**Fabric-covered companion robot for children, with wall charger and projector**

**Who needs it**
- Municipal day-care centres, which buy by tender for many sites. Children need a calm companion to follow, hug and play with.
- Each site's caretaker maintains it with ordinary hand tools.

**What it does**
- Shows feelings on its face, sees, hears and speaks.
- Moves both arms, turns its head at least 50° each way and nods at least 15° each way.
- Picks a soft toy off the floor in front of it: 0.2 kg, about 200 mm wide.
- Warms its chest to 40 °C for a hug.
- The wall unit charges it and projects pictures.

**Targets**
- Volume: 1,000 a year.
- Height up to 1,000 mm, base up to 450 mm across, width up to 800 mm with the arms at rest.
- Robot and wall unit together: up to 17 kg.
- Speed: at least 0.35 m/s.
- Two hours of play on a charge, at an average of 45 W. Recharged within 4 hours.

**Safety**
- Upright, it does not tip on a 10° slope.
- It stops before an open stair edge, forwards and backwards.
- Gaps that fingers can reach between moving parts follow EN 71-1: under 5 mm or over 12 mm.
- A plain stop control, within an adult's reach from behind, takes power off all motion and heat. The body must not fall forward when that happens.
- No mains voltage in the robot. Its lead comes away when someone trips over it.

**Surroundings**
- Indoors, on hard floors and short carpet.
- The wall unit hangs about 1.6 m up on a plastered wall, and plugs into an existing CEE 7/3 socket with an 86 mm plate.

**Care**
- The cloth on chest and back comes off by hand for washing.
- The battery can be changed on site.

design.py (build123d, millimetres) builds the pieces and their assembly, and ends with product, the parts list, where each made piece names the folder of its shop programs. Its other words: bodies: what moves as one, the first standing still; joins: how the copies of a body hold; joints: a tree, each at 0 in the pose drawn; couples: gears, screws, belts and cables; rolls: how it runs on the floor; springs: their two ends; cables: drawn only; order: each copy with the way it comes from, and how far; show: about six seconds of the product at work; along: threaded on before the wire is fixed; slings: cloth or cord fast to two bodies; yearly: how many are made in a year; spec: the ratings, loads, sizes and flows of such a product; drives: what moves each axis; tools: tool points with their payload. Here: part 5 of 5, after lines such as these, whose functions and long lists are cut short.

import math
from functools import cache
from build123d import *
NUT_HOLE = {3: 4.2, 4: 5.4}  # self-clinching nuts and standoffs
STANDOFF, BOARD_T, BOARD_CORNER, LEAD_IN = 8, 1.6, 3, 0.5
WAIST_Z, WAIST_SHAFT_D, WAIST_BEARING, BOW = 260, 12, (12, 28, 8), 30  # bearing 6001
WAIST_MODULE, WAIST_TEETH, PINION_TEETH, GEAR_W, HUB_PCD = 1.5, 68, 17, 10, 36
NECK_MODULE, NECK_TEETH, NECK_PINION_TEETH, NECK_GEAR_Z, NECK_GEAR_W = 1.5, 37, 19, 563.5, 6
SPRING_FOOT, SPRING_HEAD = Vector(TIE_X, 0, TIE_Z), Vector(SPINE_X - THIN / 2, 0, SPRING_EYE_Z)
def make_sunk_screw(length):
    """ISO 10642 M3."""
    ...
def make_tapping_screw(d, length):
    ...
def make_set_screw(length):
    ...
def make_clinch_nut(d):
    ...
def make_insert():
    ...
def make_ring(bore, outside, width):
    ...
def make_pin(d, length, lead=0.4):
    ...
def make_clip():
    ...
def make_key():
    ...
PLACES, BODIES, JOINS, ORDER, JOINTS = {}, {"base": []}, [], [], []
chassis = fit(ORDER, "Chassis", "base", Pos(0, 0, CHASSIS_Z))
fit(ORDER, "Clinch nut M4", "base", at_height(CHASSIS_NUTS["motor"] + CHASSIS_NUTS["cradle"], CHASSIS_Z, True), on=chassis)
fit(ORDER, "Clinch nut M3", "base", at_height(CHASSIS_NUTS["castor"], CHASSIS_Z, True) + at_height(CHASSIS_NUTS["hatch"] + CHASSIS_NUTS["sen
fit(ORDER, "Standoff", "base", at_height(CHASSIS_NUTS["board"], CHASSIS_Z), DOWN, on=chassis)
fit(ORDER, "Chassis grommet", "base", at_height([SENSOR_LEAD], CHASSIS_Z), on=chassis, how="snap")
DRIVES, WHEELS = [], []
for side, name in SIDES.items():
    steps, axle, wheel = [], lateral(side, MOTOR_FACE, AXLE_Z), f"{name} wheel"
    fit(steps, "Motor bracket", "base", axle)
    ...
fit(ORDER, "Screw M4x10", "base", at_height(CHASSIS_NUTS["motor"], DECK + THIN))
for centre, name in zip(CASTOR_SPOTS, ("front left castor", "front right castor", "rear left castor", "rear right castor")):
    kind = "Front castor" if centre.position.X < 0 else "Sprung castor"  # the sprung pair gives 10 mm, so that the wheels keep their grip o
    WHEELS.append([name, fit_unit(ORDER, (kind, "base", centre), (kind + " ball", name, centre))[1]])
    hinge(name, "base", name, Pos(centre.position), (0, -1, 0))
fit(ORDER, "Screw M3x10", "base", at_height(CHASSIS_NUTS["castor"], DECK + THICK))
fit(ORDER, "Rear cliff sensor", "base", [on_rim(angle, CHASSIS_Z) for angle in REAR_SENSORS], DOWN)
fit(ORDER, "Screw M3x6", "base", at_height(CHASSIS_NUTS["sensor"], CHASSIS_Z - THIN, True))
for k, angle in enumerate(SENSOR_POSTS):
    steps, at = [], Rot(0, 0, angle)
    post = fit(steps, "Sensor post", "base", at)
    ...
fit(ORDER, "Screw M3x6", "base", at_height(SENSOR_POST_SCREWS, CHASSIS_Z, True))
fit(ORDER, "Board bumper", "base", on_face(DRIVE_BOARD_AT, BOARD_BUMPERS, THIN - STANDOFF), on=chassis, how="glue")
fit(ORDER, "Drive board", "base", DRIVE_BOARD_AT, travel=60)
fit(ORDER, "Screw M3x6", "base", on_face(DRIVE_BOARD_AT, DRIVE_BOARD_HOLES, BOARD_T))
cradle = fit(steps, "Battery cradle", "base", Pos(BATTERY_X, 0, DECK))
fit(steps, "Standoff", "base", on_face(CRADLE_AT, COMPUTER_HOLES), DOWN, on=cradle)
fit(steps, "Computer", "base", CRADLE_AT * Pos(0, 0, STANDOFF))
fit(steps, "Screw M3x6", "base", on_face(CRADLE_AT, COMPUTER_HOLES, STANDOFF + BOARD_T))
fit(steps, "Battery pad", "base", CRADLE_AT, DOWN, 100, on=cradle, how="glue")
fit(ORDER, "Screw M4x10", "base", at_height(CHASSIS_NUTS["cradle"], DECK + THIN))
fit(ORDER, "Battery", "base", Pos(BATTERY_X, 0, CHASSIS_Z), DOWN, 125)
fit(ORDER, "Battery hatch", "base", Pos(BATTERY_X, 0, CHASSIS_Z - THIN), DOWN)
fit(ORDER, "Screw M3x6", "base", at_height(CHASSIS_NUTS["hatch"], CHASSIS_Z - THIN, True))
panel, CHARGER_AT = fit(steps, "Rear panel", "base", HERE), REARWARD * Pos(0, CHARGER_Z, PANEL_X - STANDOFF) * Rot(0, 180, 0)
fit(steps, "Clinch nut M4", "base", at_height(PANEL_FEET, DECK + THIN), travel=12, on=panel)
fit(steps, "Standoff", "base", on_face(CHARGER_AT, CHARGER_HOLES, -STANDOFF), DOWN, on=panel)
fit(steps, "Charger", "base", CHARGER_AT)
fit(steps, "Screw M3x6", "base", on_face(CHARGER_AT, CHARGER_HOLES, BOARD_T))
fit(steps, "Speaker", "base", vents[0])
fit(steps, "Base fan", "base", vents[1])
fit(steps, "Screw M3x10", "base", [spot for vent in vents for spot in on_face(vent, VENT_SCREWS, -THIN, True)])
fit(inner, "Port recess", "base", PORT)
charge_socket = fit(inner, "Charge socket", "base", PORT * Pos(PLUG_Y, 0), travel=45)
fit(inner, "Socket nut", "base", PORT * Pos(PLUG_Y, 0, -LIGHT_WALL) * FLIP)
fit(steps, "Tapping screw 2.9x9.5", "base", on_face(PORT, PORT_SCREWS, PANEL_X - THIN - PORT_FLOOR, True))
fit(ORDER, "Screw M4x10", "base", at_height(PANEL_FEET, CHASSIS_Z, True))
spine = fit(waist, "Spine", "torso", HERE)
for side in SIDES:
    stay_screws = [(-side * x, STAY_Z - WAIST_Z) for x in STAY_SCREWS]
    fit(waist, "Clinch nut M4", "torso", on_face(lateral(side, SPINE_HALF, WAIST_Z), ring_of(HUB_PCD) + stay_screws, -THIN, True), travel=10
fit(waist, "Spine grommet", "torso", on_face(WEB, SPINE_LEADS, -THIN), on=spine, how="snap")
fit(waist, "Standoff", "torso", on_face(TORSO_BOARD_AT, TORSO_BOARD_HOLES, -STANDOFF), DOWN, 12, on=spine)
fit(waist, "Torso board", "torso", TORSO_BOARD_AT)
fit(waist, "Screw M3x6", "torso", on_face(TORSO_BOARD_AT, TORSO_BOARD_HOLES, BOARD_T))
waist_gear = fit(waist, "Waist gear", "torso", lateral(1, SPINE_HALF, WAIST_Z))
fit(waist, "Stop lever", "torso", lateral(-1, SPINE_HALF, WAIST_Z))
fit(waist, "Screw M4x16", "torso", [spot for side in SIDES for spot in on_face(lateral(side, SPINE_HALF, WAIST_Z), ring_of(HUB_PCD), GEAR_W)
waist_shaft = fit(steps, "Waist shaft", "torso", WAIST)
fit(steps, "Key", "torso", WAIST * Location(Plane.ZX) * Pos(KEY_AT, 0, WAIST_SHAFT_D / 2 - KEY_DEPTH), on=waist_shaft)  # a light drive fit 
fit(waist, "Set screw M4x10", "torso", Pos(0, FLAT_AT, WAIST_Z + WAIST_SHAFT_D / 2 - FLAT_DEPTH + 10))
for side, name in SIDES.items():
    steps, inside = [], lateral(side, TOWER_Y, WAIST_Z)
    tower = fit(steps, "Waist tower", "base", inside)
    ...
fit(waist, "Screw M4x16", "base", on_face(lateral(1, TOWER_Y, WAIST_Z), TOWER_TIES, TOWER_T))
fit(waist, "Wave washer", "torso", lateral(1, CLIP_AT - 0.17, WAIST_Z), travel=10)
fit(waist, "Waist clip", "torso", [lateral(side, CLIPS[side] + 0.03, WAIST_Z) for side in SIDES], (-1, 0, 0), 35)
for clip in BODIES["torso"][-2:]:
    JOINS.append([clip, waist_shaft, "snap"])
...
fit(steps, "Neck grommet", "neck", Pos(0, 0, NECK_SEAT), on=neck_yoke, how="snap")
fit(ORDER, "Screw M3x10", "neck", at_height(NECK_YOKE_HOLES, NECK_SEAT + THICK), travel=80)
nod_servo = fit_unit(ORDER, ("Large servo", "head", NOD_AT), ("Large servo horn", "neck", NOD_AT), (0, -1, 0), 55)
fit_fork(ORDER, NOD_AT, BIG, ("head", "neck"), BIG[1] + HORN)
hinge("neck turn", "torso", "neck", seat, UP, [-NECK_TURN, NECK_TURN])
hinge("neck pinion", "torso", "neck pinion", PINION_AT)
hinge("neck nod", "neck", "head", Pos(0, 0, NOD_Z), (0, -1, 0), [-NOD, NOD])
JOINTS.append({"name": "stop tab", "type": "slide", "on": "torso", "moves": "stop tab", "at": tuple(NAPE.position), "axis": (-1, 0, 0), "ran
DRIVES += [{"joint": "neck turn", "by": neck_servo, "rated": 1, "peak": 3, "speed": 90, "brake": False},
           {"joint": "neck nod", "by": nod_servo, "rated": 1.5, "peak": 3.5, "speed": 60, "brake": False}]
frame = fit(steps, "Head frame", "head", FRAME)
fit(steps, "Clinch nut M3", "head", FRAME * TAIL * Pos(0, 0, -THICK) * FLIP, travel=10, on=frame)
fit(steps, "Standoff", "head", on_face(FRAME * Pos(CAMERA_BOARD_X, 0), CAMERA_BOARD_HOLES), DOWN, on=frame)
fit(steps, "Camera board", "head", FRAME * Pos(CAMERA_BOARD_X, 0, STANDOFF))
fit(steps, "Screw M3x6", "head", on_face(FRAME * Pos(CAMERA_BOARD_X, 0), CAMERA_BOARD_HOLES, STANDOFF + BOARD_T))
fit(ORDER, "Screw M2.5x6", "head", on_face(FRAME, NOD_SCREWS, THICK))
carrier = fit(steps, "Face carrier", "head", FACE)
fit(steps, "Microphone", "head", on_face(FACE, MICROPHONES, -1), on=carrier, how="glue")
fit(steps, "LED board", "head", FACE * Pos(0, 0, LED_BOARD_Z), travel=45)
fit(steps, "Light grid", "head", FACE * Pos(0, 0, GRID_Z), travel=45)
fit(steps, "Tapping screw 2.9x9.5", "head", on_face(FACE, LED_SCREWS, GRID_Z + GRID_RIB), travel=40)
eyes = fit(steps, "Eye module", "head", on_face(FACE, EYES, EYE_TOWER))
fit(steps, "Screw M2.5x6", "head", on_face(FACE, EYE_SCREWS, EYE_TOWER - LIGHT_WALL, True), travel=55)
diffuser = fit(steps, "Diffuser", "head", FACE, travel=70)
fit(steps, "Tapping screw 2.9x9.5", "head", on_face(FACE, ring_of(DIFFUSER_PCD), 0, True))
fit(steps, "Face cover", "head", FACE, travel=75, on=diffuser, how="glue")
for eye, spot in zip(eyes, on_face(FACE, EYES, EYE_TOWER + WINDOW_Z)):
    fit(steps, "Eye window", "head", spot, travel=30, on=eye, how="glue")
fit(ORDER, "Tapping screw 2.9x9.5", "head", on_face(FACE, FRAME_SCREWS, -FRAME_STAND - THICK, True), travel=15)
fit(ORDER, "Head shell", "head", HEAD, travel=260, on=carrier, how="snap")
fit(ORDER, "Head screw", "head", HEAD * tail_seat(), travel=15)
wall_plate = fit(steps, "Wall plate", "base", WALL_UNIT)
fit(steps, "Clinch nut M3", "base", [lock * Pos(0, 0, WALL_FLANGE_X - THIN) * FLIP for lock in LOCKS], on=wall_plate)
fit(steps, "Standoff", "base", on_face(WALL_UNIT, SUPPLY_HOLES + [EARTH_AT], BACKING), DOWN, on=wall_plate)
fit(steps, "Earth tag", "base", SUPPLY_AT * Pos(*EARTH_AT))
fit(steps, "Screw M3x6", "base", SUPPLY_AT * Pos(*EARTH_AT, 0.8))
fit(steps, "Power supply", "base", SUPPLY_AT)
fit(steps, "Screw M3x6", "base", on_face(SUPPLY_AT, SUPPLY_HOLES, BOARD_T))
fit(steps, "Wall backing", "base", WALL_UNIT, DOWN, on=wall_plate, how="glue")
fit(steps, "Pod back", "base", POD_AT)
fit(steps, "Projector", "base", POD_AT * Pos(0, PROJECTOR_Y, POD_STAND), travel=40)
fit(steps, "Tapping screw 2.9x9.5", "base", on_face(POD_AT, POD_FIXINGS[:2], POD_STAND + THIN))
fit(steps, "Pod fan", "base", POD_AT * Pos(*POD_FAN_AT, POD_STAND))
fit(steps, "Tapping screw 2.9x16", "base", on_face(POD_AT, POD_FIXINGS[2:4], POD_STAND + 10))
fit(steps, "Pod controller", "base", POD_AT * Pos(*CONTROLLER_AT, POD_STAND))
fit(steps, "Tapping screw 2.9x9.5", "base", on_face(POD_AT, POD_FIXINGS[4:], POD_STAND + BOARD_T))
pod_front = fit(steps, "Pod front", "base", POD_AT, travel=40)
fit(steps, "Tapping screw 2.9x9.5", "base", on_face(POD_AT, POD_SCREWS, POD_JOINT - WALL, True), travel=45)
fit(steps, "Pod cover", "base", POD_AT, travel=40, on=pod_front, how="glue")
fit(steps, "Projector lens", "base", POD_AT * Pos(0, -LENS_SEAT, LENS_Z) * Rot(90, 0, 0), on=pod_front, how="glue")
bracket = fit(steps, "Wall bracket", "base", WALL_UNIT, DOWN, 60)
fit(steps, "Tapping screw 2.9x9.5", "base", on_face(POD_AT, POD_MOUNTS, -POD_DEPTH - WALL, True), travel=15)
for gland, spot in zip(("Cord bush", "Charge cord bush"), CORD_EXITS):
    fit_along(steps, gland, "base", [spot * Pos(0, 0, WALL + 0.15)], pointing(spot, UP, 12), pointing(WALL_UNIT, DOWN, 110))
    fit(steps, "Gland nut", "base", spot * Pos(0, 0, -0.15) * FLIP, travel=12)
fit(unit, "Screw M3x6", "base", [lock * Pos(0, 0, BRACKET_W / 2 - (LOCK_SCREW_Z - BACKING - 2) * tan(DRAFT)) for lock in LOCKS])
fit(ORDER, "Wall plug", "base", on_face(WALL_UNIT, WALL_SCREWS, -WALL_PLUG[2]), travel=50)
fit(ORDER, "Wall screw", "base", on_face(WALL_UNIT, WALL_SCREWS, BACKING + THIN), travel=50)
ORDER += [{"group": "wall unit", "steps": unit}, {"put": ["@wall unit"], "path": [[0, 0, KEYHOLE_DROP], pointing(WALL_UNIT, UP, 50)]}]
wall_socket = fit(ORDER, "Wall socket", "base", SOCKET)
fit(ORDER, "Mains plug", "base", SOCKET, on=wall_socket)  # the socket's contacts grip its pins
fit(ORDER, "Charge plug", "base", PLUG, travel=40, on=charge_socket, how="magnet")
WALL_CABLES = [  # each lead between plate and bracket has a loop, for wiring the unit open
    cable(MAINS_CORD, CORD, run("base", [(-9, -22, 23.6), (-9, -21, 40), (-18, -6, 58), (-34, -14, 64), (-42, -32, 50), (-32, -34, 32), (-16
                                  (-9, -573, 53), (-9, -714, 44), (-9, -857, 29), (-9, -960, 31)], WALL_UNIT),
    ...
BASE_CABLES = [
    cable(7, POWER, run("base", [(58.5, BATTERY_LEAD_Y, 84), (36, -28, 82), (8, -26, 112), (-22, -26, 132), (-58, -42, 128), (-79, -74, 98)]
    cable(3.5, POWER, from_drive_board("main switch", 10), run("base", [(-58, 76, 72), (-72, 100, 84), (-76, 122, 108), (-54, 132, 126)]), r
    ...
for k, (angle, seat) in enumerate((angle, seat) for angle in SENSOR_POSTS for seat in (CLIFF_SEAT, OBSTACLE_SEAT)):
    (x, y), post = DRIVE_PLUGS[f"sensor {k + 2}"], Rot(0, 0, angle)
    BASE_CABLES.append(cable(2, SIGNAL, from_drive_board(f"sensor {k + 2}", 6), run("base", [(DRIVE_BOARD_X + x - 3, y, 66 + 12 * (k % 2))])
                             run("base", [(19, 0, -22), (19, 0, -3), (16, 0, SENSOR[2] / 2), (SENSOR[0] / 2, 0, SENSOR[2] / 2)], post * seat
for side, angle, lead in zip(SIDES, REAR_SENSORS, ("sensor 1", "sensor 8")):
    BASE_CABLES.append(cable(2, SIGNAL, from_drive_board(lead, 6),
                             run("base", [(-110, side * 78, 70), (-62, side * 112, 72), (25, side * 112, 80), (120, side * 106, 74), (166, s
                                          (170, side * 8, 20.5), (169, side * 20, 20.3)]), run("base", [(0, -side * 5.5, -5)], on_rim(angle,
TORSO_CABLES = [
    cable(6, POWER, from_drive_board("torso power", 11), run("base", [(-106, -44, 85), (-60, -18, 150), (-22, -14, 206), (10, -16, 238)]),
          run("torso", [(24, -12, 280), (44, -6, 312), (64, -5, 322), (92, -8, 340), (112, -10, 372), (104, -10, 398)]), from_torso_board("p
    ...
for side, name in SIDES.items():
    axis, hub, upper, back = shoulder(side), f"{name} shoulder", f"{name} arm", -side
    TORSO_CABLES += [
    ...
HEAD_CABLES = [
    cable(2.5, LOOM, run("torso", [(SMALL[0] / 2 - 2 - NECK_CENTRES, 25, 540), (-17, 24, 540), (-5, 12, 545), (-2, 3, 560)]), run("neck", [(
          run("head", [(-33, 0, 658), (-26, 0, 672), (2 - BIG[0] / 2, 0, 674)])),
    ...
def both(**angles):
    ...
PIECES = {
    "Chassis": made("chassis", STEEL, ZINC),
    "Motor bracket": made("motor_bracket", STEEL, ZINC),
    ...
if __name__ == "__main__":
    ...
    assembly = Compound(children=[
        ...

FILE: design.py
        *[at * make_sunk_screw(10) for at in PLACES["Head screw"]],  # Head screw
        *[at * make_tapping_screw(2.9, 9.5) for at in PLACES["Tapping screw 2.9x9.5"]],  # Tapping screw 2.9x9.5
        *[at * make_tapping_screw(2.9, 16) for at in PLACES["Tapping screw 2.9x16"]],  # Tapping screw 2.9x16
        *[at * make_tapping_screw(4.8, 38) for at in PLACES["Wall screw"]],  # Wall screw
        *[at * make_set_screw(10) for at in PLACES["Set screw M4x10"]],  # Set screw M4x10
        *[at * make_clinch_nut(3) for at in PLACES["Clinch nut M3"]],  # Clinch nut M3
        *[at * make_clinch_nut(4) for at in PLACES["Clinch nut M4"]],  # Clinch nut M4
        *[at * make_ring(3, NUT_HOLE[3], STANDOFF) for at in PLACES["Standoff"]],  # Standoff
        *[at * make_insert() for at in PLACES["Insert"]],  # Insert
        *[at * make_pin(4, 10) for at in PLACES["Dowel"]],  # Dowel
        *[at * make_clip() for at in PLACES["Waist clip"]],  # Waist clip
        *[at * make_key() for at in PLACES["Key"]],  # Key
    ])

product = {
    "name": "Fabric-covered companion robot with wall charger",
    "yearly": 1000,
    "pieces": PIECES,
    "bodies": BODIES,
    "joins": JOINS,
    "joints": JOINTS,

    "couples": [{"follows": "waist pinion", "drive": "waist", "ratio": -WAIST_TEETH / PINION_TEETH, "between": [waist_pinion, waist_gear]},
                {"follows": "neck pinion", "drive": "neck turn", "ratio": -NECK_TEETH / NECK_PINION_TEETH, "between": [neck_pinion, neck_gear]}],
    "drives": DRIVES,
    "tools": TOOLS,
    "rolls": {"along": [-1, 0, 0], "wheels": WHEELS},
    "slings": SLINGS,
    "springs": [{"copy": spring, "from": ["base", tuple(SPRING_FOOT)], "to": ["torso", tuple(SPRING_HEAD)]}],
    # Rails. 230 V, 0.5 A: mains cord to the fused class II supply in the wall bracket; its earth core goes to a post of its own on the wall plate.
    #   19 V, 3.4 A: from that supply to the pod's controller, and by the breakaway plug to the charger in the base.
    #   The pod's controller takes its pictures and commands from the robot's computer by Wi-Fi, and switches projector and fan.
    #   12.8 V battery: by an XT60 plug to the drive board. The charger joins it there through a 4 A fuse, ahead of every switch.
    #   12.8 V logic feed, 3 A: 5 A fuse, then the main switch in the skirt. It feeds both 5 V converters, the torso's through a 2 A fuse.
    #   12.8 V motor rail, 15 A rated and 30 A peak: 25 A blade fuse, then two MOSFETs that conduct only while the main switch and the stop switch at the nape are closed.
    #   While that rail is off a 1 ohm resistor lies across it: the motors work into it, so the wheels brake, and arms and head sink slowly to rest.
    #   Its branch to the torso, 10 A rated and 20 A peak: 15 A blade fuse, XT30 plugs, 2.5 mm2. On the torso board each branch has a self-resetting fuse.
    #   5 V, 3 A twice: converters on the drive board (computer, fan, sensors, encoder) and on the torso board (face, shoulder encoders).
    # Drives. Wheel motors: a DRV8871 bridge each on the drive board, 3.2 A limit; their Hall encoders share the motors' leads.
    #   Waist motor: a 4 A MOSFET bridge with a current shunt on the drive board. The worm holds the waist.
    #   Waist encoder and the eight range sensors: own leads to the drive board, each sensor on its own channel of an I2C switch.
    #   Eight servos with their own drivers and encoders: motor rail and one-wire bus from the torso board. Each swing servo has its own lead (XH plug, 1.7 A rated, 2.5 A peak);
    #   spread and elbow share one that branches at the spread servo's plug (VH plug, 2.1 and 5.3 A); turn and nod are chained (XH plug, 0.9 and 2.3 A).
    #   Swing encoders, heater (MOSFET, thermistor, 1.7 A), LED face and stop switch: own leads to the torso board.
    #   Cameras and microphones: camera board, then USB through neck and waist to the computer, which also drives the speaker and the base fan.
    #   The computer's two serial links to the boards pass a 3.3 V level shifter on the drive board.
    "cables": WALL_CABLES + BASE_CABLES + TORSO_CABLES + HEAD_CABLES,
    "order": ORDER,
    "show": [
        {"move": {"roll": 160, "neck turn": 45, "neck nod": -10, "left swing": 35, "right swing": -25}, "seconds": 1.2},
        {"move": {"neck turn": 0, "neck nod": 10, "waist": BOW, **both(swing=48, spread=15, elbow=-10)}, "seconds": 1.6},
        {"move": both(spread=-14), "seconds": 0.8},
        {"move": {"waist": 0, "neck nod": -12, **both(swing=80, spread=-2)}, "seconds": 1.6},
        {"move": both(spread=10, elbow=15), "seconds": 0.8},
        {"move": {"roll": 0, "neck nod": 0, **both(swing=0, spread=0, elbow=0)}, "seconds": 1.5},
    ],
    "spec": {"grams": 13500, "volts": 12.8, "watts": 45, "run_hours": 2, "hot": {"Heater-1": 40}},  # the mass is an estimate: 12 kg of robot and 1.5 kg of wall unit
}
